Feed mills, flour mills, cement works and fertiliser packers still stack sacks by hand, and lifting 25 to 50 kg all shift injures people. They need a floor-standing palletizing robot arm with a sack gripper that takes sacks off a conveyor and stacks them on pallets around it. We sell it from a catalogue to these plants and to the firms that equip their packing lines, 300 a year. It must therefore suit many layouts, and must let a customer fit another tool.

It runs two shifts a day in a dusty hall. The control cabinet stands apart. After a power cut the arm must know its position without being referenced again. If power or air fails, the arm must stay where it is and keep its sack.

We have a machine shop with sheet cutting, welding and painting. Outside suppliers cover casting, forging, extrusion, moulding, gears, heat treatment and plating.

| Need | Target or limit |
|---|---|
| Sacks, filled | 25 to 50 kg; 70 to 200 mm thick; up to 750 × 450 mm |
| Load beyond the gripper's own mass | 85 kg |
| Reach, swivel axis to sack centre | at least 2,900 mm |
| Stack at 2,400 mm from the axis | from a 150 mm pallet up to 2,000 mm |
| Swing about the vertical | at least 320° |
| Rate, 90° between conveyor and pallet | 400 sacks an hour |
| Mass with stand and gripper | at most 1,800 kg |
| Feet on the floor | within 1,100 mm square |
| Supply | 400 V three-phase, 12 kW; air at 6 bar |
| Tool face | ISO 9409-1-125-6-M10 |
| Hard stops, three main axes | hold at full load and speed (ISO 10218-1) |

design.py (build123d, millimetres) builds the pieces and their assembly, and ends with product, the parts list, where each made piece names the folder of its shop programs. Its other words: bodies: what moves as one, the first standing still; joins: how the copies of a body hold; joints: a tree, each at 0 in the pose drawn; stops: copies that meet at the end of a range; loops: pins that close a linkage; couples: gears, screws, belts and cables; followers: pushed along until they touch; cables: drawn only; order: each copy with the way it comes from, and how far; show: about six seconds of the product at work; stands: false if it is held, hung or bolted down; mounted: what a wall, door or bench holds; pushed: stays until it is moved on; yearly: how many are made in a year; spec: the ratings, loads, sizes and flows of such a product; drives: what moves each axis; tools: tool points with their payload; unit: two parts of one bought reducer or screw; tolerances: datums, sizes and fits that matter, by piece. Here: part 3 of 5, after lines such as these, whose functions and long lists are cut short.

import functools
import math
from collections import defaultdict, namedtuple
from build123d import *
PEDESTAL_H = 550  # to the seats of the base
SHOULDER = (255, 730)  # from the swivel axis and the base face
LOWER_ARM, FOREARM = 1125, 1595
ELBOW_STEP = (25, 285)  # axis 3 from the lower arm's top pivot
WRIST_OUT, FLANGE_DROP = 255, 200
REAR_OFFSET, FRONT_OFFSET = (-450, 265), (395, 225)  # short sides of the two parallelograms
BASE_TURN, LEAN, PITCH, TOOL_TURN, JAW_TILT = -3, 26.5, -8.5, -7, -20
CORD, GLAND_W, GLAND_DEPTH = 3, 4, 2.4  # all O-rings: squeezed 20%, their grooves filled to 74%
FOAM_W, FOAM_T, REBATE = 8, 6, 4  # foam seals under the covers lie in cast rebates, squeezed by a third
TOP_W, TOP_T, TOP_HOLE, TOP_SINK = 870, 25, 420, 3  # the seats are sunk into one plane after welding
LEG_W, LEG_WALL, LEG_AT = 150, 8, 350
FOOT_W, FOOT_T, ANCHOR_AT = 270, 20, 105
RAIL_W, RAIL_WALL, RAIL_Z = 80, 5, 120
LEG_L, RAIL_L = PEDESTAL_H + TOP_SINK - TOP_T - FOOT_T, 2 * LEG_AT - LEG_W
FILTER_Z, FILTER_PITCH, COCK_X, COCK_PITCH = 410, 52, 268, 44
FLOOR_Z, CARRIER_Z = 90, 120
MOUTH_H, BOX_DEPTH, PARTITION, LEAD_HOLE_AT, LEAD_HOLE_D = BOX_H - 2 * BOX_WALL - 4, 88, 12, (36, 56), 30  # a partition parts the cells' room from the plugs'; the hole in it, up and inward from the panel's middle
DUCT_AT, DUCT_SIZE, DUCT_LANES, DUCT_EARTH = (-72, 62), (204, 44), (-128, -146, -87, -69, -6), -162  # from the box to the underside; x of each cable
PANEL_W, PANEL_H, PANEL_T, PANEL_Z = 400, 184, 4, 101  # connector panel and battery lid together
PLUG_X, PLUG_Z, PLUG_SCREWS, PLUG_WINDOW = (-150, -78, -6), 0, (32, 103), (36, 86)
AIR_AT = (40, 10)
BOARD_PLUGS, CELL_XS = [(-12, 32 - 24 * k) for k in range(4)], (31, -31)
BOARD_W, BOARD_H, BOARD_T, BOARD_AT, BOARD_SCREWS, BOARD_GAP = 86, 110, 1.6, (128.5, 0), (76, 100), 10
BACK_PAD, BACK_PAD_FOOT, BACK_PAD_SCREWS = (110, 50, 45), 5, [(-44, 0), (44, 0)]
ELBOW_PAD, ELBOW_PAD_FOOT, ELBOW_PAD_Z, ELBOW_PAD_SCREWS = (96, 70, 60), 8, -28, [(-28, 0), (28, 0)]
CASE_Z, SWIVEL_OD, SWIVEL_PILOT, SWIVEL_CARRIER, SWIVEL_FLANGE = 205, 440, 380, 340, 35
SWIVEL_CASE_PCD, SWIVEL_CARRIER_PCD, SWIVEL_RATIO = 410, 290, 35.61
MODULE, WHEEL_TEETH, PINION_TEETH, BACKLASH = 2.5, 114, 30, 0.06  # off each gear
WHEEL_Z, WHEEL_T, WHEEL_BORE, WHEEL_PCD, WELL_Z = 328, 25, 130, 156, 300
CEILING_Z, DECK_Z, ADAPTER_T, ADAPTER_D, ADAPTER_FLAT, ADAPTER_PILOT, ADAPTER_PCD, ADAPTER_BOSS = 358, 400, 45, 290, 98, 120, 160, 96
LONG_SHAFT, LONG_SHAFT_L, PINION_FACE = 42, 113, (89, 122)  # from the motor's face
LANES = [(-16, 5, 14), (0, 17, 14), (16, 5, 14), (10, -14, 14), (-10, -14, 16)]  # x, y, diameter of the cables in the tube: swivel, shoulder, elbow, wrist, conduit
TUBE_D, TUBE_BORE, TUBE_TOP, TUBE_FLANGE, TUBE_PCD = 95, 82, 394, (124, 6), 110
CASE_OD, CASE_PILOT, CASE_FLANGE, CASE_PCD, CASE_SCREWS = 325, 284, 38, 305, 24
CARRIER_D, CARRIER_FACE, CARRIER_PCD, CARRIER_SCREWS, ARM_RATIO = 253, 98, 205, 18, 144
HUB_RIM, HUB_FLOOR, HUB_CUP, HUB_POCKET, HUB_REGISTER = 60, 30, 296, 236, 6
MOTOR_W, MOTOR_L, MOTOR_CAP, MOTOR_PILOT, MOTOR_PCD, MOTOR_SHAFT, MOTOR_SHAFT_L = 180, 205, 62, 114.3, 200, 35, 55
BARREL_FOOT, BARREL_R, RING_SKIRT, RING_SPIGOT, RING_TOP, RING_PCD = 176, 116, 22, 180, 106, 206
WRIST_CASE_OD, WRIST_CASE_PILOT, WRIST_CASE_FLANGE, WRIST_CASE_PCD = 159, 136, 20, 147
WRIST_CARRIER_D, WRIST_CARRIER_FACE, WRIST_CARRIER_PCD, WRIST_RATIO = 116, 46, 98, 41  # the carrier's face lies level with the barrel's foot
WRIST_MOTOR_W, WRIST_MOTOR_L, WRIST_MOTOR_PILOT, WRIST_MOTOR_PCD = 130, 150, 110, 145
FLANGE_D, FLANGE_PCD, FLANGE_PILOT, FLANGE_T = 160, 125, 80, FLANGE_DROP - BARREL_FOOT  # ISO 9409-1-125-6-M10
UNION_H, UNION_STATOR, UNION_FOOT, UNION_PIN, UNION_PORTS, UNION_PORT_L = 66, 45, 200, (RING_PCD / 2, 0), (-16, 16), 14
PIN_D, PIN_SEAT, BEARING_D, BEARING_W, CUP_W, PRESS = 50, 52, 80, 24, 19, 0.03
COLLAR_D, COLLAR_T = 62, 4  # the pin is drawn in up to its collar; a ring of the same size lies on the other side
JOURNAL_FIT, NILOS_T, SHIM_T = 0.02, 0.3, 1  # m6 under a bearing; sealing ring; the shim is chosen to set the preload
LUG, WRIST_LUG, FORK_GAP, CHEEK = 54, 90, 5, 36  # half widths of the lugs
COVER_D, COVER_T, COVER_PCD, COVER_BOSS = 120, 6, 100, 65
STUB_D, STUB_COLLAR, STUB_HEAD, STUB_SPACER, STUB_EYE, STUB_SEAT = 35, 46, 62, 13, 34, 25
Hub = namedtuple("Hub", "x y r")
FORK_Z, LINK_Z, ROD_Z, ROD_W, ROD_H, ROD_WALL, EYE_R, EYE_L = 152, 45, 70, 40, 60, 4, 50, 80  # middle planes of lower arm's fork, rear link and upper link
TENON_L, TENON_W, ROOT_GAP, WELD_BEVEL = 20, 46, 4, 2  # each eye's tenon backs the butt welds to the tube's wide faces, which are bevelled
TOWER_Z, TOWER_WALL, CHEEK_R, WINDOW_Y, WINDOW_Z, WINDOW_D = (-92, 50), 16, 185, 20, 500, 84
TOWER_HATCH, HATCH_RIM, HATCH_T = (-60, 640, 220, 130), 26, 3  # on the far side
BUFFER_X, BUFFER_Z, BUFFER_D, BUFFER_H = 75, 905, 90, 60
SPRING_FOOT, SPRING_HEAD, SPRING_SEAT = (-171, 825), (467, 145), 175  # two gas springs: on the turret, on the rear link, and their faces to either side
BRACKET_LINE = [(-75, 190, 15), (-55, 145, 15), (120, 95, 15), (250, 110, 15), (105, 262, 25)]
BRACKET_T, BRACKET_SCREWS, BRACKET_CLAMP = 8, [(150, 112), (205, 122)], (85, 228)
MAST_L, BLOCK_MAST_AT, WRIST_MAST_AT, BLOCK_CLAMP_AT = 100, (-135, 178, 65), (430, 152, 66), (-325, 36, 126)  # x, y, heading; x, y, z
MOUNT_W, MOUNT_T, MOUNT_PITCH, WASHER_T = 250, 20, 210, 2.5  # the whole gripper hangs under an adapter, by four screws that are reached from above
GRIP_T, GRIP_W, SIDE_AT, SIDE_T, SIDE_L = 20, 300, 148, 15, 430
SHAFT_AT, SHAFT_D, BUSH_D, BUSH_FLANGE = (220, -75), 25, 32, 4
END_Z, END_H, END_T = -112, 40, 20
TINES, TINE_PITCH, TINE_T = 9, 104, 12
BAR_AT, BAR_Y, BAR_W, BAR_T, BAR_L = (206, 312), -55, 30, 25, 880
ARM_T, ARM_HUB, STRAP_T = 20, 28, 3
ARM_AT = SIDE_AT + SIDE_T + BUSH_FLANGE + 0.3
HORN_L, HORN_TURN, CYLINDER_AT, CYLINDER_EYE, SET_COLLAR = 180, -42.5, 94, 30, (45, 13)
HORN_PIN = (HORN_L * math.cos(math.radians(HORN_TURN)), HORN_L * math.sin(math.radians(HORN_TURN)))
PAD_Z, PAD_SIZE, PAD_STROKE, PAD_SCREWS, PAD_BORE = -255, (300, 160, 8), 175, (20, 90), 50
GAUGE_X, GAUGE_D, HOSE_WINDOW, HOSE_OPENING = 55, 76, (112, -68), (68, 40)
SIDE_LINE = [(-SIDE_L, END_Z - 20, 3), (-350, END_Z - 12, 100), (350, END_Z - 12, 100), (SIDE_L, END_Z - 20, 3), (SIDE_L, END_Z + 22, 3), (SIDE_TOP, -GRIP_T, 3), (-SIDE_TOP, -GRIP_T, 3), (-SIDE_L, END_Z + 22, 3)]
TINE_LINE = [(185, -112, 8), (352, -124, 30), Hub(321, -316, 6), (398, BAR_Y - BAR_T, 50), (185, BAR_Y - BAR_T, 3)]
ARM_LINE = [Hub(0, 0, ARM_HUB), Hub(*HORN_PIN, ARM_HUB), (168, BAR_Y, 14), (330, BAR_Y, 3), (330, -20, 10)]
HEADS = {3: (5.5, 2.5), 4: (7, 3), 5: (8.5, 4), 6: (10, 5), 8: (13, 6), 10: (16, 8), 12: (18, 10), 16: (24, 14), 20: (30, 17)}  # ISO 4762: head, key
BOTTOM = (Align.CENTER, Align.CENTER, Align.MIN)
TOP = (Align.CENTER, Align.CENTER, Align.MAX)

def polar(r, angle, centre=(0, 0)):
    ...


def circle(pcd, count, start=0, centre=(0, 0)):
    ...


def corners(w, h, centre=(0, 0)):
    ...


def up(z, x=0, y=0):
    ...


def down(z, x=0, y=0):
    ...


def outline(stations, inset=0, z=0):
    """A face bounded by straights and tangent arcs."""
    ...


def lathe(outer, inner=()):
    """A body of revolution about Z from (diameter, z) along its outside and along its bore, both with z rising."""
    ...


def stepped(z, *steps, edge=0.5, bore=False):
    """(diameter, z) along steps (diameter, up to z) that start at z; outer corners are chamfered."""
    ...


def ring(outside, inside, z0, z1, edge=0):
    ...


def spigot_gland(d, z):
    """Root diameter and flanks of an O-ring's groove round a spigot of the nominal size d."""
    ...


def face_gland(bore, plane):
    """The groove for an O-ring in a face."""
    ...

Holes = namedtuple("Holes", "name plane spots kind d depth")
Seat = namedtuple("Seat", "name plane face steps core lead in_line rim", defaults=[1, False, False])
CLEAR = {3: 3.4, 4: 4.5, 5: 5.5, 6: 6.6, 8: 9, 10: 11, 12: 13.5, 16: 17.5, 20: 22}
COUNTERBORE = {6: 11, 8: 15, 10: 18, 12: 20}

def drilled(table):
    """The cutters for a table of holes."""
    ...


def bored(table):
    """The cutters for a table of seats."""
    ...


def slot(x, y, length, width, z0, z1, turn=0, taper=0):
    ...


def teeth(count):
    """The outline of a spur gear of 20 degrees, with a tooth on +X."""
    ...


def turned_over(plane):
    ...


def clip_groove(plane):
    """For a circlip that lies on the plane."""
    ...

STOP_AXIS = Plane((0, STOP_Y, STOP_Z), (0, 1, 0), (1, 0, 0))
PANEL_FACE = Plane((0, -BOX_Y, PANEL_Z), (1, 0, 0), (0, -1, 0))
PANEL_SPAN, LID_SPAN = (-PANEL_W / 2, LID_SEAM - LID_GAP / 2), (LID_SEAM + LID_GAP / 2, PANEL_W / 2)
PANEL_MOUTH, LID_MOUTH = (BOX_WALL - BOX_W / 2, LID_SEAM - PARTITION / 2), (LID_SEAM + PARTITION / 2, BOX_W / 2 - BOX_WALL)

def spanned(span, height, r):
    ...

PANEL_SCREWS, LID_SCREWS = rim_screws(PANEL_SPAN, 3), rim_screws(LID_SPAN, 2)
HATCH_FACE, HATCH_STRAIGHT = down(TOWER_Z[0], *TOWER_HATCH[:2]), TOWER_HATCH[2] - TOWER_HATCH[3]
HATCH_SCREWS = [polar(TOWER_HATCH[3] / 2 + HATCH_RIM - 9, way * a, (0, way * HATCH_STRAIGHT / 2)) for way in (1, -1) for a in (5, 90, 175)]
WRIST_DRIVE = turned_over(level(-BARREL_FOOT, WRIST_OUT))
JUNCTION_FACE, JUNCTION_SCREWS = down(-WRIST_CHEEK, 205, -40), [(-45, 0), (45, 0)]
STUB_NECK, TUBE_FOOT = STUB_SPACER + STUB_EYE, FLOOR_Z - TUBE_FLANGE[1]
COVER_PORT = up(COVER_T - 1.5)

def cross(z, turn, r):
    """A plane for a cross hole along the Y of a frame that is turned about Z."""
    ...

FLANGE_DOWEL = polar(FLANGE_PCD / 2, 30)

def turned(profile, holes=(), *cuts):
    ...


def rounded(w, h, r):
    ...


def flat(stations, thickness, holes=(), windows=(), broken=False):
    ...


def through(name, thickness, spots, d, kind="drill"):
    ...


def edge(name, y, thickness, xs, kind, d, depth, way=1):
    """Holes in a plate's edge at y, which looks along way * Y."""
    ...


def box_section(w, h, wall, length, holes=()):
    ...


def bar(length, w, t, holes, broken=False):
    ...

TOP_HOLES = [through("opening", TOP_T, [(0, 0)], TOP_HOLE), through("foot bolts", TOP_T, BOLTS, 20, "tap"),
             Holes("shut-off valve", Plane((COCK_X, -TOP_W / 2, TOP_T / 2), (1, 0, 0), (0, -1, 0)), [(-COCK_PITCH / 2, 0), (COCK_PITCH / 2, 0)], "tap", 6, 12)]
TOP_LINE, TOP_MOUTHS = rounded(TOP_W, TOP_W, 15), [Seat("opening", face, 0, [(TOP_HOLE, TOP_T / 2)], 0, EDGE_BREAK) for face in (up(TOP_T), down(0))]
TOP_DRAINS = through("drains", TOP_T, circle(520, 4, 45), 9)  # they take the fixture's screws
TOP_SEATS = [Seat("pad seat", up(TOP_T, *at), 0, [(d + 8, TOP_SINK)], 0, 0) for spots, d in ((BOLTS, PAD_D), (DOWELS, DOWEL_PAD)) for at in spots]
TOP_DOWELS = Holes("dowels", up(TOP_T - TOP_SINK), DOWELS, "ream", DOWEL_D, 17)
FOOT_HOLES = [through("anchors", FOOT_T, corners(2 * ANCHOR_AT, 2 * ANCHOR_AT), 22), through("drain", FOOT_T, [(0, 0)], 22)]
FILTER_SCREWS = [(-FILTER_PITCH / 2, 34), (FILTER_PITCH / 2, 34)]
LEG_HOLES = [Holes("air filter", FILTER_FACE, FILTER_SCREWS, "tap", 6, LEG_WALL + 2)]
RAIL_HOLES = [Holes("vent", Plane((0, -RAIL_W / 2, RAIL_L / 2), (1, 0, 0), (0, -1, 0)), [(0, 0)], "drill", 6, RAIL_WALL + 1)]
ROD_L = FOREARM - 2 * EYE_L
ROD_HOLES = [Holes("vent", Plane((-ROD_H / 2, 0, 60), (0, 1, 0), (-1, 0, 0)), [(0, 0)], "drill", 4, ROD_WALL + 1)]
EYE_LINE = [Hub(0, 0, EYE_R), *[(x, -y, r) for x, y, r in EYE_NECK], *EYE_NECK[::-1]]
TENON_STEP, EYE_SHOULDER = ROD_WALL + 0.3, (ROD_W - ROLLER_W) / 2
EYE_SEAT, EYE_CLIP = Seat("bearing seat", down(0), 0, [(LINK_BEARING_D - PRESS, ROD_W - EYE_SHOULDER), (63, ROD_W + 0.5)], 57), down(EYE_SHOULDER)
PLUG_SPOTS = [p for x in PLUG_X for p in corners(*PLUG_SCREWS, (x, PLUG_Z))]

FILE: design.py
PANEL_WINDOWS = [[(*p, 3) for p in corners(*PLUG_WINDOW, (x, PLUG_Z))] for x in PLUG_X]
PANEL_HOLES = [through("screws", PANEL_T, PANEL_SCREWS, CLEAR[6]), through("air inlet", PANEL_T, [AIR_AT], 12.5), through("plugs", PANEL_T, PLUG_SPOTS, 4, "tap")]
PANEL_LINE, LID_LINE = spanned(PANEL_SPAN, PANEL_H, 6), spanned(LID_SPAN, PANEL_H, 6)
LID_HOLES = [through("screws", PANEL_T, LID_SCREWS, CLEAR[6]), through("standoffs", PANEL_T, corners(*BOARD_SCREWS, BOARD_AT), 4.2)]
BRACKET_HOLES = [through("screws", BRACKET_T, BRACKET_SCREWS, CLEAR[6]), through("cable clamp", BRACKET_T, [BRACKET_CLAMP], 8, "tap")]
HATCH_LINE = [Hub(0, way * HATCH_STRAIGHT / 2, TOWER_HATCH[3] / 2 + HATCH_RIM) for way in (1, -1)]
HATCH_HOLES = [through("screws", HATCH_T, HATCH_SCREWS, CLEAR[6])]
HUB_RING_D, HUB_RING_T = HUB_POCKET - 4, 5  # it spreads the carrier screws' load on the aluminium
HUB_RING_HOLES = [through("middle", HUB_RING_T, [(0, 0)], 172), through("screws", HUB_RING_T, circle(CARRIER_PCD, CARRIER_SCREWS, 10), CLEAR[16])]
SIDE_SCREWS, SIDE_DOWELS, VALVE_SCREWS, GAUGE_SCREWS = (-125, -45, 45, 125), (-85, 85), [(-50, -65), (50, -65)], [(-40, 0), (40, 0)]
GRIP_L = 2 * (SIDE_AT + SIDE_T)
GRIP_SPOTS, GRIP_DOWELS, END_SPOTS = ([(i * (SIDE_AT + SIDE_T / 2), y) for i in (1, -1) for y in ys] for ys in (SIDE_SCREWS, SIDE_DOWELS, [0]))
GRIP_SEAT = Seat("centring ring", up(GRIP_T), 0, [(FLANGE_PILOT, 8)], 0)
MOUNT_SCREWS, MOUNT_DOWEL = corners(MOUNT_PITCH, MOUNT_PITCH), (FLANGE_DOWEL[0], -FLANGE_DOWEL[1])
MOUNT_SEAT = Seat("centring ring", down(0), 0, [(FLANGE_PILOT, MOUNT_T + 0.5)], 0)
MOUNT_HOLES = [Holes("flange screws", down(0), circle(FLANGE_PCD, 6), "counterbore", 10, MOUNT_T + 1), Holes("gripper screws", down(0), MOUNT_SCREWS, "drill", CLEAR[12], MOUNT_T + 1), through("dowel", MOUNT_T, [MOUNT_DOWEL], 10, "ream")]
GRIP_HOLES = [through("adapter", GRIP_T, MOUNT_SCREWS, 12, "tap"), Holes("dowel", up(GRIP_T), [MOUNT_DOWEL], "ream", 10, 12),
              through("side plates", GRIP_T, GRIP_SPOTS, CLEAR[8]), through("side dowels", GRIP_T, GRIP_DOWELS, 6, "ream"),
              Holes("pad cylinder", down(0), corners(2 * PAD_SCREWS[0], 2 * PAD_SCREWS[1]), "tap", 6, GRIP_T + 2)]
SIDE_HOLES = [through("bushes", SIDE_T, [(i * SHAFT_AT[0], SHAFT_AT[1]) for i in (1, -1)], BUSH_D, "ream"), through("valve block", SIDE_T, VALVE_SCREWS, 6, "tap"),
              *[Holes("end bar", Plane((i * SIDE_L, END_Z, SIDE_T / 2), (0, 1, 0), (i, 0, 0)), [(0, 0)], "tap", 8, 18) for i in (1, -1)]]
SIDE_EDGE_HOLES = [edge("top plate", -GRIP_T, SIDE_T, SIDE_SCREWS, "tap", 8, 18), edge("dowels", -GRIP_T, SIDE_T, SIDE_DOWELS, "ream", 6, 13)]
SIDE_WINDOWS = [[(*p, 12) for p in corners(*HOSE_OPENING, HOSE_WINDOW)]]
END_HOLES = [through("screws", END_T, END_SPOTS + GAUGE_SCREWS, CLEAR[8])]
TINE_XS = [(k - (TINES - 1) / 2) * TINE_PITCH for k in range(TINES)]
ARM_XS = [i * (ARM_AT + ARM_T / 2) for i in (1, -1)]
BAR_HOLES = [through("tines", BAR_T, [(x, 0) for x in TINE_XS], CLEAR[6]), through("arms", BAR_T, [(x, 0) for x in ARM_XS], CLEAR[8])]
TINE_HOLES = [edge("bars", BAR_Y - BAR_T, TINE_T, BAR_AT, "tap", 6, 18)]
ARM_HOLES = [through("shaft and tie rod", ARM_T, [(0, 0), HORN_PIN], SHAFT_D, "ream"), Holes("cross pins", cross(ARM_T / 2, HORN_TURN + 180, ARM_HUB), [(0, 0), (0, -HORN_L)], "drill", 8, 68),
             edge("bars", BAR_Y, ARM_T, BAR_AT, "tap", 8, 22, -1)]
STRAP_LINE = [(BAR_AT[1] + 15, 12, 4), (BAR_AT[0] - 15, 12, 4), (BAR_AT[0] - 15, -12, 4), (BAR_AT[1] + 15, -12, 4)]
STRAP_HOLES = [through("screws", STRAP_T, [(x, 0) for x in BAR_AT], CLEAR[6])]
YOKE_SCREWS = [(-20, 0), (20, 0)]
PAD_HOLES = [Holes("screws", down(0), YOKE_SCREWS, "sink", 6, PAD_SIZE[2] + 1)]
BOARD_HOLES = [through("screws", BOARD_T, corners(*BOARD_SCREWS), 3.2), through("pegs of the AA cell holders", BOARD_T, [(x + i * 6, i * 23.25) for x in CELL_XS for i in (1, -1)], 2.65)]


def make_pedestal_top():
    with BuildPart() as top:
        add(flat(TOP_LINE, TOP_T, [*TOP_HOLES, TOP_DRAINS, TOP_DOWELS], broken=True))
        add(bored(TOP_SEATS + TOP_MOUTHS), mode=Mode.SUBTRACT)
    return top.part


def make_pedestal_foot():
    return flat(rounded(FOOT_W, FOOT_W, 10), FOOT_T, FOOT_HOLES)


def make_pedestal_leg():
    return box_section(LEG_W, LEG_W, LEG_WALL, LEG_L, LEG_HOLES)


def make_pedestal_rail():
    return box_section(RAIL_W, RAIL_W, RAIL_WALL, RAIL_L, RAIL_HOLES)


def make_upper_link_tube():
    with BuildPart() as tube:
        add(box_section(ROD_H, ROD_W, ROD_WALL, ROD_L, ROD_HOLES))
        with BuildSketch(Plane.YZ) as bevels:
            with Locations(*corners(ROD_W, ROD_L, (0, ROD_L / 2))):
                RegularPolygon(WELD_BEVEL, 4)
        extrude(bevels.sketch, ROD_H, both=True, mode=Mode.SUBTRACT)
    return tube.part


def make_upper_link_eye():
    with BuildPart() as eye:
        add(flat(EYE_LINE, ROD_W))
        with Locations(*[(EYE_L - ROOT_GAP, 0, z) for z in (0, ROD_W)]):
            Box(2 * TENON_L, 2 * EYE_R, 2 * TENON_STEP, align=(Align.MIN, Align.CENTER, Align.CENTER), mode=Mode.SUBTRACT)
        add([*bored([EYE_SEAT]), clip_groove(EYE_CLIP)], mode=Mode.SUBTRACT)
    return eye.part


def make_connector_panel():
    return flat(PANEL_LINE, PANEL_T, PANEL_HOLES, PANEL_WINDOWS)


def make_battery_lid():
    return flat(LID_LINE, PANEL_T, LID_HOLES)


def make_battery_board():
    return flat(rounded(BOARD_W, BOARD_H, 2), BOARD_T, BOARD_HOLES)

def make_cable_bracket():
    return flat(BRACKET_LINE, BRACKET_T, BRACKET_HOLES, broken=True)


def make_hatch_cover():
    return flat(HATCH_LINE, HATCH_T, HATCH_HOLES)


def make_hub_ring():
    with BuildPart() as hub_ring:
        Cylinder(HUB_RING_D / 2, HUB_RING_T, align=BOTTOM)
        add(drilled(HUB_RING_HOLES), mode=Mode.SUBTRACT)
    return hub_ring.part


def make_gripper_adapter():
    with BuildPart() as adapter:
        add(bar(MOUNT_W, MOUNT_W, MOUNT_T, MOUNT_HOLES))
        add(bored([MOUNT_SEAT]), mode=Mode.SUBTRACT)
    return adapter.part


def make_gripper_plate():
    with BuildPart() as plate:
        add(bar(GRIP_L, GRIP_W, GRIP_T, GRIP_HOLES, broken=True))
        add(bored([GRIP_SEAT]), mode=Mode.SUBTRACT)
    return plate.part


def make_side_plate():
    return flat(SIDE_LINE, SIDE_T, SIDE_HOLES + SIDE_EDGE_HOLES, SIDE_WINDOWS, broken=True)


def make_end_bar():
    return bar(GRIP_L, END_H, END_T, END_HOLES, broken=True)


def make_jaw_bar():
    return bar(BAR_L, BAR_W, BAR_T, BAR_HOLES, broken=True)


def make_tine():
    return flat(TINE_LINE, TINE_T, TINE_HOLES)


def make_jaw_arm():
    return flat(ARM_LINE, ARM_T, ARM_HOLES, broken=True)


def make_jaw_strap():
    return flat(STRAP_LINE, STRAP_T, STRAP_HOLES)


def make_sack_pad():
    return flat(rounded(*PAD_SIZE[:2], 30), PAD_SIZE[2], PAD_HOLES)


# ================================================================ bought: servo motors (Z along the shaft, z = 0 on the flange's face)
Motor = namedtuple("Motor", "w length cap pilot pcd screw shaft shaft_l shoulder key rotor stack end_screw")
MAIN = Motor(MOTOR_W, MOTOR_L, MOTOR_CAP, MOTOR_PILOT, MOTOR_PCD, 12, MOTOR_SHAFT, MOTOR_SHAFT_L, 10, 10, 100, 100, 8)
LONG = MAIN._replace(shaft=LONG_SHAFT, shaft_l=LONG_SHAFT_L, key=12, end_screw=16)
SMALL = Motor(WRIST_MOTOR_W, WRIST_MOTOR_L, 42, WRIST_MOTOR_PILOT, WRIST_MOTOR_PCD, 8, 19, 32, 6, 6, 68, 58, 6)


def motor_flange(m):
    return 1.5 * m.screw


def motor_socket(m):
    """Where the motor's cable plugs in, on its -X side."""
    return (-m.w / 2 - 42, 0, 40 - m.length)


def encoder_socket(m):
    """A short lead goes from the terminal box to this plug on the +X side."""
    return (m.w / 2 + 11, 0, 85 - m.length)


def make_motor(m):
    stator_d = m.rotor * 1.5
    with BuildPart() as motor:
        with BuildSketch() as flange:
            Rectangle(m.w, m.w)
            Circle(m.pcd / 2 + m.screw + 3, mode=Mode.INTERSECT)
        extrude(flange.sketch, -motor_flange(m))
        with BuildSketch() as frame:
            Rectangle(m.w - 6, m.w - 6)
            chamfer(frame.vertices(), m.w * 0.16)
            with Locations(*circle(m.pcd + 8, 4, 45)):
                Circle(m.screw + 6, mode=Mode.SUBTRACT)
        extrude(frame.sketch, -m.length)
        with BuildSketch(down(-m.length)) as cap:  # over the encoder
            Rectangle(m.w * 0.76, m.w * 0.7)
            chamfer(cap.vertices(), m.w * 0.17)
        extrude(cap.sketch, m.cap - 2, taper=6)
        chamfer(motor.faces().sort_by(Axis.Z)[0].edges(), 4)
        with Locations(down(2 - m.length - m.cap)):
            Cylinder(m.w * 0.13, 4, align=BOTTOM)
        add(lathe(stepped(-1, (m.pilot - 0.04, 4))))
        with Locations(Plane((-m.w / 2 + 4, 0, 40 - m.length), (0, 0, 1), (-1, 0, 0))):  # terminal box and plug
            Box(56, 60, 20, align=BOTTOM)
            Cylinder(15, 46, align=BOTTOM)
        if m is not SMALL:
            add(Solid.make_cylinder(10, 16, Plane(encoder_socket(m), z_dir=(-1, 0, 0))))
        add(lathe(stepped(4 - m.length - m.cap + 4, (m.w * 0.44, -m.length - 2), (m.shaft * 0.8 + 0.1, 10 - m.length), (stator_d, -26), (m.shaft + 10.1, 4), edge=0)), mode=Mode.SUBTRACT)
        add(drilled([Holes("screws", up(0), circle(m.pcd, 4, 45), "drill", CLEAR[m.screw], motor_flange(m) + 1)]), mode=Mode.SUBTRACT)
    return motor.part


def make_stator(m):
    return lathe([(m.rotor * 1.36, -m.stack - 48), (m.rotor * 1.36, -m.stack - 40), (m.rotor * 1.5, -m.stack - 40), (m.rotor * 1.5, -40), (m.rotor * 1.36, -40), (m.rotor * 1.36, -30)], [(m.rotor + 1.6, -m.stack - 48), (m.rotor + 1.6, -30)])


def shaft_end(m):
    return [Holes("end screw", up(m.shaft_l), [(0, 0)], "tap", m.end_screw, 2.5 * m.end_screw)]


def make_rotor(m):
    with BuildPart() as rotor:
        add(lathe(stepped(14 - m.length - m.cap, (12, -m.length), (m.shaft * 0.8, -m.stack - 50), (m.shaft + 10, -m.stack - 40), (m.rotor, -40), (m.shaft + 20, -26.1), (m.shaft + 10, m.shoulder), (m.shaft - 0.02, m.shaft_l))))
        with Locations((m.shaft / 2 - 1, 0, m.shoulder + 3)):  # key, DIN 6885
            Box(m.key * 0.6 + 2, m.key - 0.02, m.shaft_l - m.shoulder - 6, align=BOTTOM)
        add(drilled(shaft_end(m)), mode=Mode.SUBTRACT)
    return rotor.part


def make_brake(m):
    return ring(m.rotor * 1.4, m.shaft * 0.8 + 0.4, 10 - m.length, -m.stack - 50.1, 1)


def make_encoder(m):
    return ring(m.w * 0.38, 12.2, 12 - m.length - m.cap, -m.length - 2, 1)


# ================================================================ bought: cycloidal reducers (z = 0 on the case's seat, Z toward the output)
Reducer = namedtuple("Reducer", "od pilot flange case_pcd case_holes case_screw carrier face carrier_pcd carrier_holes carrier_screw bore back sun seal")
ARM_REDUCER = Reducer(CASE_OD, CASE_PILOT, CASE_FLANGE, CASE_PCD, (CASE_SCREWS, 7.5), 12, CARRIER_D, CARRIER_FACE, CARRIER_PCD, (CARRIER_SCREWS, 10), 16, 40, 21, 30, 160)
SWIVEL_REDUCER = Reducer(SWIVEL_OD, SWIVEL_PILOT, SWIVEL_FLANGE, SWIVEL_CASE_PCD, (24, 7.5), 12, SWIVEL_CARRIER, CASE_Z - CARRIER_Z, SWIVEL_CARRIER_PCD, (18, 10), 16, 120.1, 20, 160, 230)
WRIST_REDUCER = Reducer(WRIST_CASE_OD, WRIST_CASE_PILOT, WRIST_CASE_FLANGE, WRIST_CASE_PCD, (16, 0), 6, WRIST_CARRIER_D, WRIST_CARRIER_FACE, WRIST_CARRIER_PCD, (12, 15), 8, 20, 10, 16, 70)


def make_case(r):
    bore, rib = r.carrier + 0.1, r.face * 0.35
    with BuildPart() as case:
        add(lathe(stepped(-r.back, (r.pilot - 0.05, 0), (r.od, r.flange), (r.pilot, r.face * 0.85), edge=1), stepped(-r.back, (bore, 4), (r.carrier * 0.94, rib), (bore, r.face * 0.85), edge=0, bore=True)))
        add(ring(r.pilot + 1, *spigot_gland(r.pilot, -r.back / 2)), mode=Mode.SUBTRACT)
        add(drilled([Holes("screws", up(r.flange), circle(r.case_pcd, *r.case_holes), "drill", CLEAR[r.case_screw], r.flange + 1)]), mode=Mode.SUBTRACT)
    return case.part


def carrier_holes(r):
    return [Holes("output", up(r.face), circle(r.carrier_pcd, *r.carrier_holes), "tap", r.carrier_screw, 2 * r.carrier_screw + 1)]


def make_carrier(r):
    """The output with its cycloid discs, three crankshafts and their planet gears."""
    planet = (r.carrier * 0.92 - r.sun) / 4 + 12 * (r.bore > 100) - 1
    cranks, thick = circle(r.sun + 2 * planet + 1, 3, 90), r.back * 0.7
    with BuildPart() as carrier:
        add(lathe(stepped(-r.back, (r.carrier - 0.04, 3.95), (r.carrier * 0.94 - 0.1, r.face * 0.35 + 0.05), (r.carrier - 0.04, r.face), edge=0), [(r.bore, -r.back), (r.bore, r.face)]))
        with Locations(*[(*p, -r.back) for p in cranks]):
            Cylinder(planet * 0.3, thick + 4, align=TOP)
        with Locations(*[(*p, -r.back - 2) for p in cranks]):
            Cylinder(planet, thick, align=TOP)
        add(face_gland(r.seal, up(r.face)), mode=Mode.SUBTRACT)
        add(drilled(carrier_holes(r)), mode=Mode.SUBTRACT)
    return carrier.part


def input_gear_end(m):
    return {MAIN: m.shaft_l + 25, SMALL: m.shaft_l + 18, LONG: PINION_FACE[1]}[m]


def gear_bore(m):
    """Seat and keyway for a motor's shaft, and the hole for its end screw."""
    return [lathe(stepped(m.shoulder, (m.shaft, m.shaft_l + 1), (CLEAR[m.end_screw], input_gear_end(m)), bore=True)), Solid.make_box(m.shaft / 2 + m.key * 0.33, m.key, m.shaft_l + 1, up(0, 0, -m.key / 2))]


def make_input_gear(m, r):
    """The reducer's input gear, keyed to the motor's shaft; in the motor's frame."""
    with BuildPart() as gear:
        add(lathe(stepped(m.shoulder, (m.shaft + 14, m.shaft_l + 4), (r.sun, input_gear_end(m)))))
        add(gear_bore(m), mode=Mode.SUBTRACT)
    return gear.part


def make_swivel_pinion():
    with BuildPart() as pinion:
        extrude(teeth(PINION_TEETH).moved(Pos(0, 0, PINION_FACE[0])), PINION_FACE[1] - PINION_FACE[0])
        add(lathe(stepped(LONG.shoulder, (LONG.shaft + 14, PINION_FACE[0] + 1))))
        add(gear_bore(LONG), mode=Mode.SUBTRACT)
    return pinion.part


def make_swivel_wheel():
    with BuildPart() as wheel:
        extrude(teeth(WHEEL_TEETH), WHEEL_T)
        add(lathe(stepped(0, (WHEEL_BORE, WHEEL_T), edge=1, bore=True)), mode=Mode.SUBTRACT)
        add(drilled([Holes("screws", up(WHEEL_T), circle(WHEEL_PCD, 6), "counterbore", 8, WHEEL_T + 1)]), mode=Mode.SUBTRACT)
    return wheel.part


CENTRE_HOLES = [Holes("wheel", up(WHEEL_Z), circle(WHEEL_PCD, 6), "tap", 8, 18)]


def make_centre_gear():
    top = CASE_Z + SWIVEL_REDUCER.back
    return turned((stepped(CASE_Z, (120, top + 0.1), (126, top + 2), (SWIVEL_REDUCER.sun, top + 20), (124, WHEEL_Z - 16), (176, WHEEL_Z), (WHEEL_BORE - 0.03, CEILING_Z), (120 + JOURNAL_FIT, CEILING_Z + 16)),
                   [(104, CASE_Z), (104, CEILING_Z + 16)]), CENTRE_HOLES)


# ================================================================ bought: bearings, seals, fasteners
# Balls and rollers are drawn as one with the inner ring
def make_cone():
    return lathe([(62, 0), (62, 4), (73, 5.5), (65, 23), (60, BEARING_W)], stepped(0, (PIN_D, BEARING_W), edge=1, bore=True))


def make_cup():
    return lathe(stepped(BEARING_W - CUP_W, (BEARING_D, BEARING_W), edge=1), [(73.3, BEARING_W - CUP_W), (64.6, BEARING_W)])


def make_nilos_ring():
    """Clamped under the cone; its rim bears on the cup."""
    rim = BEARING_W - CUP_W + NILOS_T
    return lathe([(64, 0), (78, 3), (78, rim)], [(PIN_D + 0.2, 0), (PIN_D + 0.2, NILOS_T), (63.8, NILOS_T), (77.4, 3.2), (77.4, rim)])


def race(d, w, play=0):
    return [(d + play, 0), (d + play, w * 0.3), (d + play + 5, w / 2), (d + play, w * 0.7), (d + play, w)]


def make_inner_ring(bore, d, w):
    return lathe(race(d, w), stepped(0, (bore, w), bore=True))


def make_outer_ring(outside, d, w):
    return lathe(stepped(0, (outside, w)), race(d, w, 0.1))


def make_circlip(outside, inside, thickness, gap=14):
    with BuildPart() as clip:
        add(ring(outside, inside, 0, thickness))
        Box(50, gap, 10, align=(Align.MIN, Align.CENTER, Align.CENTER), mode=Mode.SUBTRACT)
    return clip.part


def make_lip_seal():
    return lathe([(120.3, 0), (120.3, 12)], [(114, 0), (114, 9), (102, 9), (98, 2), (TUBE_D - 0.3, 2), (TUBE_D - 0.3, 4), (98, 12)])


def make_o_ring(bore):
    with BuildPart() as cord:
        Torus((bore + CORD) / 2, CORD / 2)
    return cord.part


def socket_head(outer, key, top, depth):
    with BuildPart() as screw:
        add(lathe(outer))
        with BuildSketch(up(top)) as socket:
            RegularPolygon(key / 2, 6, major_radius=False)
        extrude(socket.sketch, -depth, mode=Mode.SUBTRACT)
    return screw.part


@functools.cache
def make_screw(d, length):
    head, key = HEADS[d]
    return socket_head([(d - 0.8, -length), (d, 0.4 - length), (d, 0), (head, 0), (head, 0.9 * d), (head - 0.2 * d, d)], key, d, 0.55 * d)


def make_sunk_screw():
    return socket_head([(4.8, -16), (6, -15.4), (6, -3.72), (13.44, 0)], 4, 0, 2.5)


def make_screw_plug():
    return socket_head(stepped(-8, (10, 0), (14, 4)), 5, 4, 5)


def make_outlet_plug():
    return socket_head(stepped(-9, (10, -1)), 5, -1, 4)


EARTH_LUG_L = 26


def make_earth_lug():
    """Its barrel points along +Y."""
    with BuildPart() as lug:
        add(flat([Hub(0, 0, 6), Hub(0, 14, 4)], 1.5, [through("screw", 1.5, [(0, 0)], 6.4)]))
        add(Solid.make_cylinder(3.5, 14, Plane((0, EARTH_LUG_L - 14, 3.6), z_dir=(0, 1, 0))))
    return lug.part


def make_dowel(d, length):
    return lathe(stepped(0, (d, length), edge=0.1 * d))


def make_spring_pin():
    """As fitted; it is 8.6 across when free."""
    with BuildPart() as pin:
        add(lathe(stepped(0, (8.04, 50), edge=0.7), [(5, 0), (5, 50)]))
        Box(10, 0.8, 120, align=(Align.MIN, Align.CENTER, Align.CENTER), mode=Mode.SUBTRACT)
    return pin.part


def hexagon(flats, z0, z1):
    with BuildPart() as prism:
        with BuildSketch(up(z0)) as section:
            RegularPolygon(flats / 2, 6, major_radius=False)
        extrude(section.sketch, z1 - z0)
    return prism.part


def studded(d, length, *shapes, cuts=()):
    """A fitting on a threaded stud that points to -Z."""
    with BuildPart() as fitting:
        add([lathe(stepped(-length, (d, 1))), *shapes])
        if cuts:
            add(list(cuts), mode=Mode.SUBTRACT)
    return fitting.part


def make_nut():
    return turned(([(19, 0), (21, 1), (21, 5), (19, 6)], [(12, 0), (12, 6)])) & hexagon(18, 0, 6)


def make_bush():
    return lathe(stepped(-SIDE_T, (BUSH_D + 2 * PRESS, 0), (40, BUSH_FLANGE)), stepped(-SIDE_T, (SHAFT_D, BUSH_FLANGE), bore=True))


def make_set_collar():
    with BuildPart() as collar:
        add(ring(SET_COLLAR[0], SHAFT_D - 0.08, 0, SET_COLLAR[1], 0.5))
        Box(30, 1.6, 40, align=(Align.MIN, Align.CENTER, Align.CENTER), mode=Mode.SUBTRACT)
        add(Solid.make_cylinder(4.8, 26, Plane((17.5, -9, SET_COLLAR[1] / 2), z_dir=(0, 1, 0))) - Solid.make_cylinder(SHAFT_D / 2, SET_COLLAR[1]))  # its screw
    return collar.part


def stop_pad(size, foot, spots, d):
    with BuildPart() as pad:
        add(flat(rounded(*size[:2], 4), size[2], [through("screws", size[2], spots, CLEAR[d])]))
        with Locations(*[(*p, foot) for p in spots]):
            Cylinder(COUNTERBORE[d] / 2, size[2], align=BOTTOM, mode=Mode.SUBTRACT)
    return pad.part


def make_back_pad():
    return stop_pad(BACK_PAD, BACK_PAD_FOOT, BACK_PAD_SCREWS, 6)


def make_stop_block():
    return stop_pad(ELBOW_PAD, ELBOW_PAD_FOOT, ELBOW_PAD_SCREWS, 8)


def foam_seal(stations):
    """As cut; it lies in a rebate of that outline."""
    with BuildPart() as seal:
        extrude(outline(stations, 0.5), FOAM_T)
        extrude(outline(stations, FOAM_W - 0.5), FOAM_T, mode=Mode.SUBTRACT)
    return seal.part


def make_panel_seal():
    return foam_seal(spanned(PANEL_MOUTH, MOUTH_H, 14))


def make_lid_seal():
    return foam_seal(spanned(LID_MOUTH, MOUTH_H, 14))


def make_hatch_seal():
    return foam_seal([hub._replace(r=hub.r - HATCH_RIM + FOAM_W) for hub in HATCH_LINE])


def make_grease_nipple():
    return studded(10, 8, hexagon(11, 0, 3), lathe([(4.8, 2), (4.8, 5.5), (6.5, 7), (6.5, 8), (4, 9.5)]))


def make_buffer():
    return studded(12, 16, lathe([(BUFFER_D, 0), (BUFFER_D, 18), (80, 30), (48, 42), (40, BUFFER_H - 4), (28, BUFFER_H)]))


# ================================================================ bought: cable fittings, plugs, air
CLAMP_HOLES, CLAMP_BORES = (19, 38, 57), (14, 14, 16)  # the liners as squeezed by their cables


def clamp_half(side):
    """Three cables run through the clamp along X; it parts in their plane."""
    with BuildPart() as block:
        with BuildSketch(Plane.YZ) as section:
            with Locations((0, 43.5)):
                RectangleRounded(26, 69, 5)
            for z, d in zip(CLAMP_HOLES, CLAMP_BORES):
                with Locations((0, z)):
                    Circle(d / 2, mode=Mode.SUBTRACT)
        extrude(section.sketch, 11, both=True)
        split(bisect_by=Plane.XZ, keep=side)
    return block.part


def make_cable_clamp():
    return studded(8, 11, hexagon(13, 0, 6.5), Box(22, 26, 3, align=BOTTOM).moved(Pos(0, 0, 6)), clamp_half(Keep.BOTTOM))


def make_clamp_cap():
    """It hinges at the foot, and its screw is captive."""
    return clamp_half(Keep.TOP).fuse(socket_head(stepped(-1, (8.5, 4)), 4, 4, 2.5).moved(Plane.XZ.offset(13).location * Pos(0, 70.5)))


def cable_bush(d, lanes):
    return turned((stepped(0, (d + 0.4, 16), edge=1.5), []), [through("cable", 16, [(x, y)], size) for x, y, size in lanes])


def make_tube_bush():
    return cable_bush(TUBE_BORE, LANES)


def make_window_bush():
    return cable_bush(WINDOW_D, LANES)


LEAD_LANES = [(*p, 3) for p in corners(8, 8)]


def make_lead_bush():
    return cable_bush(LEAD_HOLE_D, LEAD_LANES)


def make_duct_bush():
    lanes = [*[(x, lane[2]) for x, lane in zip(DUCT_LANES, LANES)], (DUCT_EARTH, 5)]
    return flat(rounded(DUCT_SIZE[0] + 2, DUCT_SIZE[1] + 2, 17), 16, [through("cable", 16, [(x - DUCT_AT[0], 0)], d) for x, d in lanes])


def make_grommet():
    w, h = HOSE_OPENING
    with BuildPart() as grommet:
        extrude(outline(rounded(w, h, 12)), SIDE_T)
        for z in (-2, SIDE_T):
            extrude(outline(rounded(w + 6, h + 6, 15), z=z), 2)
        extrude(outline(rounded(w - 5, h - 5, 9), z=-2), SIDE_T + 4, mode=Mode.SUBTRACT)
    return grommet.part


MAST_HOLES = [Holes("clamp", up(MAST_L), [(0, 0)], "tap", 8, 15)]


def make_cable_mast():
    return studded(8, 11, hexagon(17, 0, MAST_L), cuts=drilled(MAST_HOLES))


PLUG_OUT, PLUG_DROP = 72, 78


def make_plug():
    """A panel housing with its hood latched on; the cable leaves toward -Y."""
    with BuildPart() as plug:
        add(flat(rounded(45, 118, 5), 5, [through("screws", 5, corners(*PLUG_SCREWS), CLEAR[4])]))
        add(flat(rounded(PLUG_WINDOW[0] - 2, PLUG_WINDOW[1] - 2, 3), 20).moved(Pos(0, 0, -19)))
        with BuildSketch(Plane.YZ) as hood:
            Polygon((-46, 4), (46, 4), (46, 62), (20, 100), (-46, 100), align=None)
            fillet(hood.vertices().filter_by(lambda v: v.Y > 10), 12)
        extrude(hood.sketch, 21.5, both=True)
        with Locations((0, 0, 30)):  # latches
            Box(52, 60, 10)
        add(Solid.make_cylinder(17, PLUG_DROP - 40, Plane((0, -40, PLUG_OUT), z_dir=(0, -1, 0))))
    return plug.part


def make_air_inlet():
    return studded(12, 14, hexagon(19, 0, 8), lathe(stepped(7, (17, 38), edge=2)), Solid.make_cylinder(8, 30, Plane((0, 0, 27), z_dir=(0, -1, 0))))


def make_air_filter():
    """Z out from the leg, Y up."""
    with BuildPart() as unit:
        add(flat([(*p, 4) for p in corners(68, 64, (0, 12))], 4, [through("screws", 4, FILTER_SCREWS, CLEAR[6])]))
        with Locations((37, 0, 14)):  # dump valve and its coil
            Box(40, 44, 40, align=BOTTOM)
        with Locations((42, -38, 19)):
            Box(28, 36, 30, align=BOTTOM)
        with Locations((0, 0, 3)):
            Box(36, 44, 56, align=BOTTOM)
        add(lathe([(14, -140), (14, -128), (42, -118), (46, -22), (40, -20), (40, 50), (34, 52), (34, 78), (28, 82)]).moved(Plane((0, 0, 34), (1, 0, 0), (0, 1, 0)).location))
        add(Solid.make_cylinder(20, 22, Plane((0, 0, 58))))
    return unit.part


COCK_SCREWS = TOP_HOLES[2].spots
COCK_SPINDLE = Plane((0, 28, 19), (1, 0, 0), (0, 1, 0))  # the shoulder under its square end


def make_cock():
    """Z out from the pedestal, Y up."""
    with BuildPart() as cock:
        add(flat(rounded(COCK_PITCH + 14, 22, 4), 4, [through("screws", 4, COCK_SCREWS, CLEAR[6])]))
        add(flat(rounded(32, 22, 3), 32))
        add(Solid.make_cylinder(6, 18, COCK_SPINDLE.offset(-18)))
        add(flat(rounded(8, 8, 1), 5).moved(COCK_SPINDLE.location))
    return cock.part


def make_cock_handle():
    with BuildPart() as handle:
        add(flat(rounded(70, 34, 15), 7).moved(COCK_SPINDLE.location))
        add(flat(rounded(8 - PRESS, 8 - PRESS, 1), 5).moved(COCK_SPINDLE.location), mode=Mode.SUBTRACT)
    return handle.part


def block_with_ports(w, h, depth, screws, ports):
    with BuildPart() as block:
        add(flat(rounded(w, h, 5), depth, [through("screws", depth, screws, CLEAR[6])]))
        with Locations(*[(*p, depth) for p in ports]):
            Cylinder(7, 12, align=BOTTOM)
    return block.part


JUNCTION_PORTS = [(28, -16), (-16, -16), (28, 16), (-26, 16), (0, 16)]


def make_junction_box():
    return block_with_ports(110, 70, 38, JUNCTION_SCREWS, JUNCTION_PORTS)


VALVE_PORTS = [(x, y) for x in (-28, 0, 28) for y in (-18, 18)]


def make_valve_block():
    return block_with_ports(130, 76, 48, [(x, 0) for x, y in VALVE_SCREWS], VALVE_PORTS)


def union_port(k, r, z, side):
    """The mouth of a plug or push-in fitting on the feed-through's +X or -X side."""
    return Plane((side * (r + UNION_PORT_L), UNION_PORTS[k], z), z_dir=(side, 0, 0))


UNION_INLETS = [union_port(k, BARREL_R, UNION_STATOR / 2, -1) for k in (0, 1)]
UNION_OUTLETS = [union_port(k, UNION_FOOT / 2, (UNION_STATOR + UNION_H) / 2, -1) for k in (0, 1)]
UNION_RACE = [(FLANGE_D, 12), (FLANGE_D - 10, UNION_STATOR - 12), (FLANGE_D, UNION_STATOR + 1)]


def make_union_rotor():
    """Both its faces are ISO 9409-1-125, with a radial slot for the dowel; the screws go through it."""
    with BuildPart() as rotor:
        add(lathe(stepped(-7, (FLANGE_PILOT - 0.04, 0), *UNION_RACE, (UNION_FOOT, UNION_H)), stepped(-7, (40, UNION_H - 8), (FLANGE_PILOT, UNION_H), bore=True)))
        add([Solid.make_cylinder(8, 2 * UNION_PORT_L, turned_over(port)) for port in UNION_OUTLETS])
        add(drilled([Holes("screws", up(UNION_H), circle(FLANGE_PCD, 6), "drill", CLEAR[10], UNION_H + 1)]), mode=Mode.SUBTRACT)
        add([slot(*FLANGE_DOWEL, 12, 10.04, z0, z1, heading((0, 0), FLANGE_DOWEL)) for z0, z1 in ((0, 15), (UNION_H - 12, UNION_H))], mode=Mode.SUBTRACT)
    return rotor.part


def make_union_stator():
    """The torque pin has play in a radial slot."""
    (d, start), (waist, end), _ = UNION_RACE
    with BuildPart() as stator:
        add(lathe(stepped(0.5, (2 * BARREL_R, UNION_STATOR), edge=1.5), stepped(0.5, (d + 0.1, start + 0.05), (waist + 0.1, end - 0.05), (d + 0.1, UNION_STATOR), edge=0, bore=True)))
        add([Solid.make_cylinder(9, 2 * UNION_PORT_L, turned_over(port)) for port in UNION_INLETS])
        add(slot(*UNION_PIN, 12, 10.1, 0, 12), mode=Mode.SUBTRACT)
    return stator.part


PORT_THREAD, CHECK_FEED, CHECK_PILOT = (16.66, 1.337, 9), (24, 0, 16), (0, 0, 44)  # G3/8: diameter, pitch, length; mouths of the hose and of the pilot tube


def port_hole(plane):
    return Solid.make_cylinder(PORT_THREAD[0] / 2, PORT_THREAD[2] + 2, turned_over(plane))


def port_thread(plane, male=False):
    d, pitch, length = PORT_THREAD
    return [{"male": male, "d": d, "pitch": pitch, "from": list(plane.origin), "to": list(plane.offset(-length - 2 * (not male)).origin)}]


def make_check_valve():
    """Its banjo for the hose swivels."""
    return studded(PORT_THREAD[0], PORT_THREAD[2], lathe(stepped(0, (24, 28), (9, CHECK_PILOT[2]), edge=1)), hexagon(19, 27, 36), Solid.make_cylinder(7, CHECK_FEED[0], Plane(CHECK_FEED, z_dir=(-1, 0, 0))))


GAUGE_HOLES, GAUGE_Y = [Holes("end bar", up(0), GAUGE_SCREWS, "tap", 8, 17)], END_H / 2 + 6 + GAUGE_D / 2


def make_gauge():
    """Its block lies behind the end bar, and its dial looks along +Z."""
    with BuildPart() as gauge:
        with Locations((8, 0, 0)):
            Box(124, END_H - 10, 24, align=TOP)
        add(hexagon(14, 0, 14).moved(Plane((GAUGE_X, END_H / 2 - 6, -12), (1, 0, 0), (0, 1, 0)).location))
        add(lathe([(GAUGE_D - 8, -24), (GAUGE_D, -20), (GAUGE_D, 4), (GAUGE_D - 4, 7)]).moved(Pos(GAUGE_X, GAUGE_Y)))
        add(drilled(GAUGE_HOLES), mode=Mode.SUBTRACT)
    return gauge.part


# ================================================================ bought: gas springs and cylinders (X from the foot's eye to the head's, Z along the pins)
def along_x(outer, inner=()):
    return lathe(outer, inner).moved(Plane.YZ.location)


def spring_eye(x, way):
    with BuildPart() as eye:
        add(flat([Hub(x, 0, 42), Hub(x + way * 62, 0, 36)], STUB_EYE - 4).moved(Pos(0, 0, 2 - STUB_EYE / 2)))
        add(along_x(sorted([(56, x + way * 66), (84, x + way * 100), (84, x + way * 108)], key=lambda p: p[1])))
        add(lathe(race(46, STUB_EYE, 0.1)).moved(Pos(x, 0, -STUB_EYE / 2)), mode=Mode.SUBTRACT)
    return eye.part


SPRING_GLAND, SPRING_PISTON, SPRING_TRAVEL, SEAL_D = 310, 338, (-152, 8), 76


def make_spring_rod():
    with BuildPart() as rod:
        add(spring_eye(0, 1))
        add(along_x(stepped(100, (94, 112), (40, SPRING_PISTON), (69.9, SPRING_PISTON + 30))))
    return rod.part


def make_spring_boot():
    folds = [p for k in range(7) for p in ((100, 112 + 28 * k), (112, 123 + 28 * k), (112, 129 + 28 * k))]
    return along_x([(100, 100), *folds, (100, 308), (100, 320)], [(94, 100), (94, 320)])


BOOT_CLAMPS = (101, 309)


def make_boot_clamp():
    return along_x([(103, 0), (103, 10)], [(100, 0), (100, 10)])


def make_spring_tube():
    with BuildPart() as tube:
        add(along_x(stepped(SPRING_GLAND, (92, SPRING_L - 108), edge=3)))
        add(Solid.make_cylinder(8, 54, Plane((SPRING_L - 124, 0, 0), z_dir=(0, 1, 1))))  # charging valve
        add(along_x(stepped(SPRING_GLAND, (40.1, SPRING_PISTON - SPRING_TRAVEL[1]), (70, SPRING_PISTON + 30 - SPRING_TRAVEL[0]), edge=0)), mode=Mode.SUBTRACT)
    return tube.part


def make_eye_ring():
    """The eye's inner ring, with a seal on each side."""
    lip = [(SEAL_D, 0), (SEAL_D, 1.8), (46, 1.8)]
    return lathe([*lip, *race(46, STUB_EYE)[1:-1], *[(d, STUB_EYE - z) for d, z in lip[::-1]]], stepped(0, (STUB_D, STUB_EYE), bore=True))


def make_spring_head():
    return spring_eye(SPRING_L, -1)


JAW_STROKE, PISTON_AT, JAW_BODY, JAW_CAPS, JAW_CAP_L = 125, 200, 93, (36, 245), 44  # ISO 15552, bore 80
JAW_PORTS = [x + JAW_CAP_L / 2 for x in JAW_CAPS]
JAW_CHECK = Plane((JAW_PORTS[1], JAW_BODY / 2, 0), (1, 0, 0), (0, 1, 0))  # the port that shuts the jaw
CYLINDER_FOOT, CYLINDER_HEAD = (-SHAFT_AT[0], SHAFT_AT[1]), polar(HORN_L, JAW_TILT + HORN_TURN, SHAFT_AT)
CYLINDER_L = math.dist(CYLINDER_FOOT, CYLINDER_HEAD)


def cylinder_eye(x, way):
    return flat([Hub(x, 0, 25), Hub(x + way * 30, 0, 18)], CYLINDER_EYE, [through("pin", CYLINDER_EYE, [(x, 0)], SHAFT_D)]).moved(Pos(0, 0, -CYLINDER_EYE / 2))


def make_jaw_barrel():
    """Each cap has its port on top, the rear one with a swivel tee, and an end lock below."""
    nose = JAW_CAPS[1] + JAW_CAP_L
    with BuildPart() as barrel:
        add(cylinder_eye(0, 1))
        for x, length, w in ((JAW_CAPS[0] + 1, nose - JAW_CAPS[0] - 2, JAW_BODY - 6), *[(x, JAW_CAP_L, JAW_BODY) for x in JAW_CAPS]):
            add(flat(rounded(w, w, 10), length).moved(Plane.YZ.offset(x).location))
        add(along_x(stepped(nose - 1, (45, nose + 35))))
        add([Solid.make_cylinder(r, JAW_BODY / 2 + out, Plane((x, 0, 0), z_dir=(0, side, 0))) for x, r, out, side in ((JAW_PORTS[0], 9, 18, 1), *[(x, 15, 14, -1) for x in JAW_PORTS])])
        add([along_x(stepped(PISTON_AT - JAW_STROKE, (80, PISTON_AT + 32), (25.05, nose + 36), edge=0)), port_hole(JAW_CHECK)], mode=Mode.SUBTRACT)
    return barrel.part


def make_jaw_rod():
    with BuildPart() as rod:
        add(cylinder_eye(CYLINDER_L, -1))
        add(along_x(stepped(PISTON_AT, (79.95, PISTON_AT + 32), (24.98, CYLINDER_L - 88), (29, CYLINDER_L - 36))))
    return rod.part


PAD_TOP, PAD_BODY, PAD_GUIDES, PAD_PISTON = PAD_Z + GRIP_T, (64, 148), (-51, 51), -28
PAD_CHECK = Plane((0, -PAD_BODY[1] / 2, -80), (-1, 0, 0), (0, -1, 0))  # the port that presses the pad down
PAD_FOOT = PAD_TOP + 22
YOKE_HOLES = [Holes("pad", down(PAD_TOP), YOKE_SCREWS, "tap", 6, 14)]


def make_pad_barrel():
    """A guided cylinder that hangs from z = 0."""
    with BuildPart() as barrel:
        add(flat(rounded(PAD_BODY[0], 2 * PAD_SCREWS[1] + 20, 6), 12, [through("screws", 12, corners(2 * PAD_SCREWS[0], 2 * PAD_SCREWS[1]), CLEAR[6])]).moved(Pos(0, 0, -12)))
        add(flat(rounded(*PAD_BODY, 6), -PAD_FOOT).moved(Pos(0, 0, PAD_FOOT)))
        add([lathe(stepped(PAD_FOOT, (20.05, PAD_PISTON - PAD_STROKE), (PAD_BORE, PAD_PISTON + 18), edge=0)), port_hole(PAD_CHECK)], mode=Mode.SUBTRACT)
        add(drilled([Holes("guides", up(0), [(0, y) for y in PAD_GUIDES], "drill", 20.05, -PAD_FOOT)]), mode=Mode.SUBTRACT)
    return barrel.part

def make_pad_rod():
    with BuildPart() as rod:
        add(flat(rounded(60, PAD_BODY[1] - 2, 6), 12, [h._replace(plane=down(0)) for h in YOKE_HOLES]).moved(Pos(0, 0, PAD_TOP)))
        add(lathe(stepped(PAD_TOP + 10, (19.98, PAD_PISTON), (PAD_BORE - 0.05, PAD_PISTON + 18))))
        add([lathe(stepped(PAD_TOP + 10, (19.98, -2))).moved(Pos(0, y)) for y in PAD_GUIDES])
    return rod.part


def swung(at, turn=0):
    """The frame of a link that swings in the xz plane."""
    return Plane((at[0], 0, at[1]), (math.cos(math.radians(turn)), 0, math.sin(math.radians(turn))), (0, -1, 0)).location


def plus(a, b):
    return (a[0] + b[0], a[1] + b[1])


def spot(frame, *point):
    return [round(v, 3) for v in (frame * Pos(*point)).position]


def way(frame, *vector):
    return [round(b - a, 5) for a, b in zip(frame.position, (frame * Pos(*(vector or (0, 0, 1)))).position)]


def heading(a, b):
    return math.degrees(math.atan2(b[1] - a[1], b[0] - a[0]))


OVER = Rot(180, 0, 0)
S = plus(SHOULDER, (0, PEDESTAL_H))
P = polar(LOWER_ARM, 90 - LEAN, S)
E = plus(P, ELBOW_STEP)
W = polar(FOREARM, PITCH, E)
STAND = Rot(0, 0, BASE_TURN)
BASE = Pos(0, 0, PEDESTAL_H) * STAND
SWIVEL = Pos(0, 0, PEDESTAL_H)
TURRET, LOWER, REAR = swung((0, PEDESTAL_H)), swung(S, 90 - LEAN), swung(plus(S, REAR_OFFSET), 90 - LEAN) * Pos(0, 0, LINK_Z)
BLOCK, FORE, UPPER, WRIST = swung(E), swung(E, PITCH), swung(plus(E, FRONT_OFFSET), PITCH), swung(W)
FLANGE = Pos(W[0] + WRIST_OUT, 0, W[1] - FLANGE_DROP) * Rot(0, 0, TOOL_TURN) * OVER
STATOR = WRIST * WRIST_DRIVE.location * Pos(0, 0, FLANGE_T)
GRIPPER = FLANGE * Pos(0, 0, UNION_H + MOUNT_T) * OVER
PANEL = BASE * PANEL_FACE.location
SPRING_ENDS = plus(SPRING_FOOT, (0, PEDESTAL_H)), spot(REAR, *SPRING_HEAD)[::2]
SPRING_L = math.dist(*SPRING_ENDS)
SPRINGS = {name: swung(SPRING_ENDS[0], heading(*SPRING_ENDS)) * side * Pos(0, 0, SPRING_SEAT + STUB_SPACER + STUB_EYE / 2) for name, side in (("spring", Pos()), ("far spring", OVER))}
STOP = BASE * STOP_AXIS.location
UP, DOWN, NEAR, FAR = [0, 0, 1], [0, 0, -1], [0, -1, 0], [0, 1, 0]

# ================================================================ where each copy sits, what it moves with, and the order of assembly
PLACES, BODIES, JOINS = defaultdict(list), defaultdict(list), []


def seat(piece, body, *frames):
    """Places copies of a piece on a body and gives their names."""
    names = [f"{piece}-{len(PLACES[piece]) + k + 1}" for k in range(len(frames))]
    PLACES[piece] += frames
    BODIES[body] += names
    return names


def put(names, side=None, travel=0):
    return {"put": names, "from": side, "travel": travel} if side else {"put": names}


def group(name, steps, side, travel):
    return [{"group": name, "steps": steps}, put(["@" + name], side, travel)]


def join(kind, *pairs):
    JOINS.extend([a, b, kind] for first, second in pairs for a in first for b in second)


def screws(d, length, body, frame, spots):
    """Cap screws of class 10.9, set with thread lock, whose heads bear on the frame's XY plane."""
    return put(seat(f"Screw M{d}x{length}", body, *[frame * Pos(*p) for p in spots]), way(frame), length + 10)


def sunk_screws(body, frame, spots):
    return put(seat("Cover screw", body, *[frame * Pos(*p) for p in spots]), way(frame), 25)


def o_ring(piece, body, frame, groove=None):
    """An O-ring in a spigot's groove, or in the groove of the face that the frame lies on."""
    return seat(piece, body, frame * Pos(0, 0, sum(groove[1:]) / 2 if groove else -GLAND_DEPTH / 2))


def case_seal(piece, body, drive, r):
    return put(o_ring(piece, body, drive, spigot_gland(r.pilot, -r.back / 2)), way(drive * OVER), 60)


def nipple(body, frame):
    return put(seat("Grease nipple", body, frame), way(frame), 60)


def screw_plugs(body, frame, spots):
    return put(seat("Screw plug", body, *[frame * Pos(*p) for p in spots]), way(frame), 20)


def motor(size, body, rotor_body, frame, key=0):
    fixed = [name for part in ("motor", "stator", "brake", "encoder") for name in seat(f"{size} {part}", body, frame)]
    return fixed + seat(f"{size} rotor", rotor_body, frame * Rot(0, 0, key))


def geared_motor(size, m, gear, body, rotor_body, frame, screw, key=0):
    """A motor with the reducer's input gear on its shaft; they go in and come out together."""
    return [put(motor(size, body, rotor_body, frame, key)), put(seat(gear, rotor_body, frame * Rot(0, 0, key)), way(frame), m.shaft_l), screws(m.end_screw, screw, rotor_body, frame * Pos(0, 0, input_gear_end(m)), [(0, 0)])]


def fork_pivot(pin, frame, lug, lug_copy, lug_body, fork_body):
    """Pin and two tapered roller bearings with their sealing rings, shims and covers; frame lies in the middle of the lug.
    Each cone is pressed on against an anvil on the pin's other end, so the covers go on only when both are home."""
    pins, covers = seat(pin, lug_body, frame), []
    join("press", (pins, lug_copy))
    steps = [put(pins, way(frame), 2 * lug + 100), put(seat("Pivot ring", lug_body, frame * OVER * Pos(0, 0, lug)), way(frame * OVER), 60)]
    for side in (frame, frame * OVER):
        at, face = side * Pos(0, 0, lug + COLLAR_T + NILOS_T), side * Pos(0, 0, lug + FORK_GAP + CHEEK)
        cone, cup = seat("Pivot bearing cone", lug_body, at), seat("Pivot bearing cup", fork_body, at)
        join("press", (cone, pins))
        steps += [put(seat("Pivot sealing ring", lug_body, side * Pos(0, 0, lug + COLLAR_T)), way(side), 60), put(cone + cup, way(side), 60)]
        covers += [put(seat("Pivot shim", fork_body, at * Pos(0, 0, BEARING_W)), way(side), 30), put(seat("Pivot cover", fork_body, face), way(side), 30),
                   sunk_screws(fork_body, face * Pos(0, 0, COVER_T), circle(COVER_PCD, 4, 45)), screw_plugs(fork_body, face * COVER_PORT.location, [(0, 0)])]
    return steps + covers


def stub_pin(frame, body):
    return [put(seat("Stub pin", body, frame), way(frame), 90), screws(12, 90, body, frame * Pos(0, 0, STUB_NECK - 4.5), [(0, 0)])]
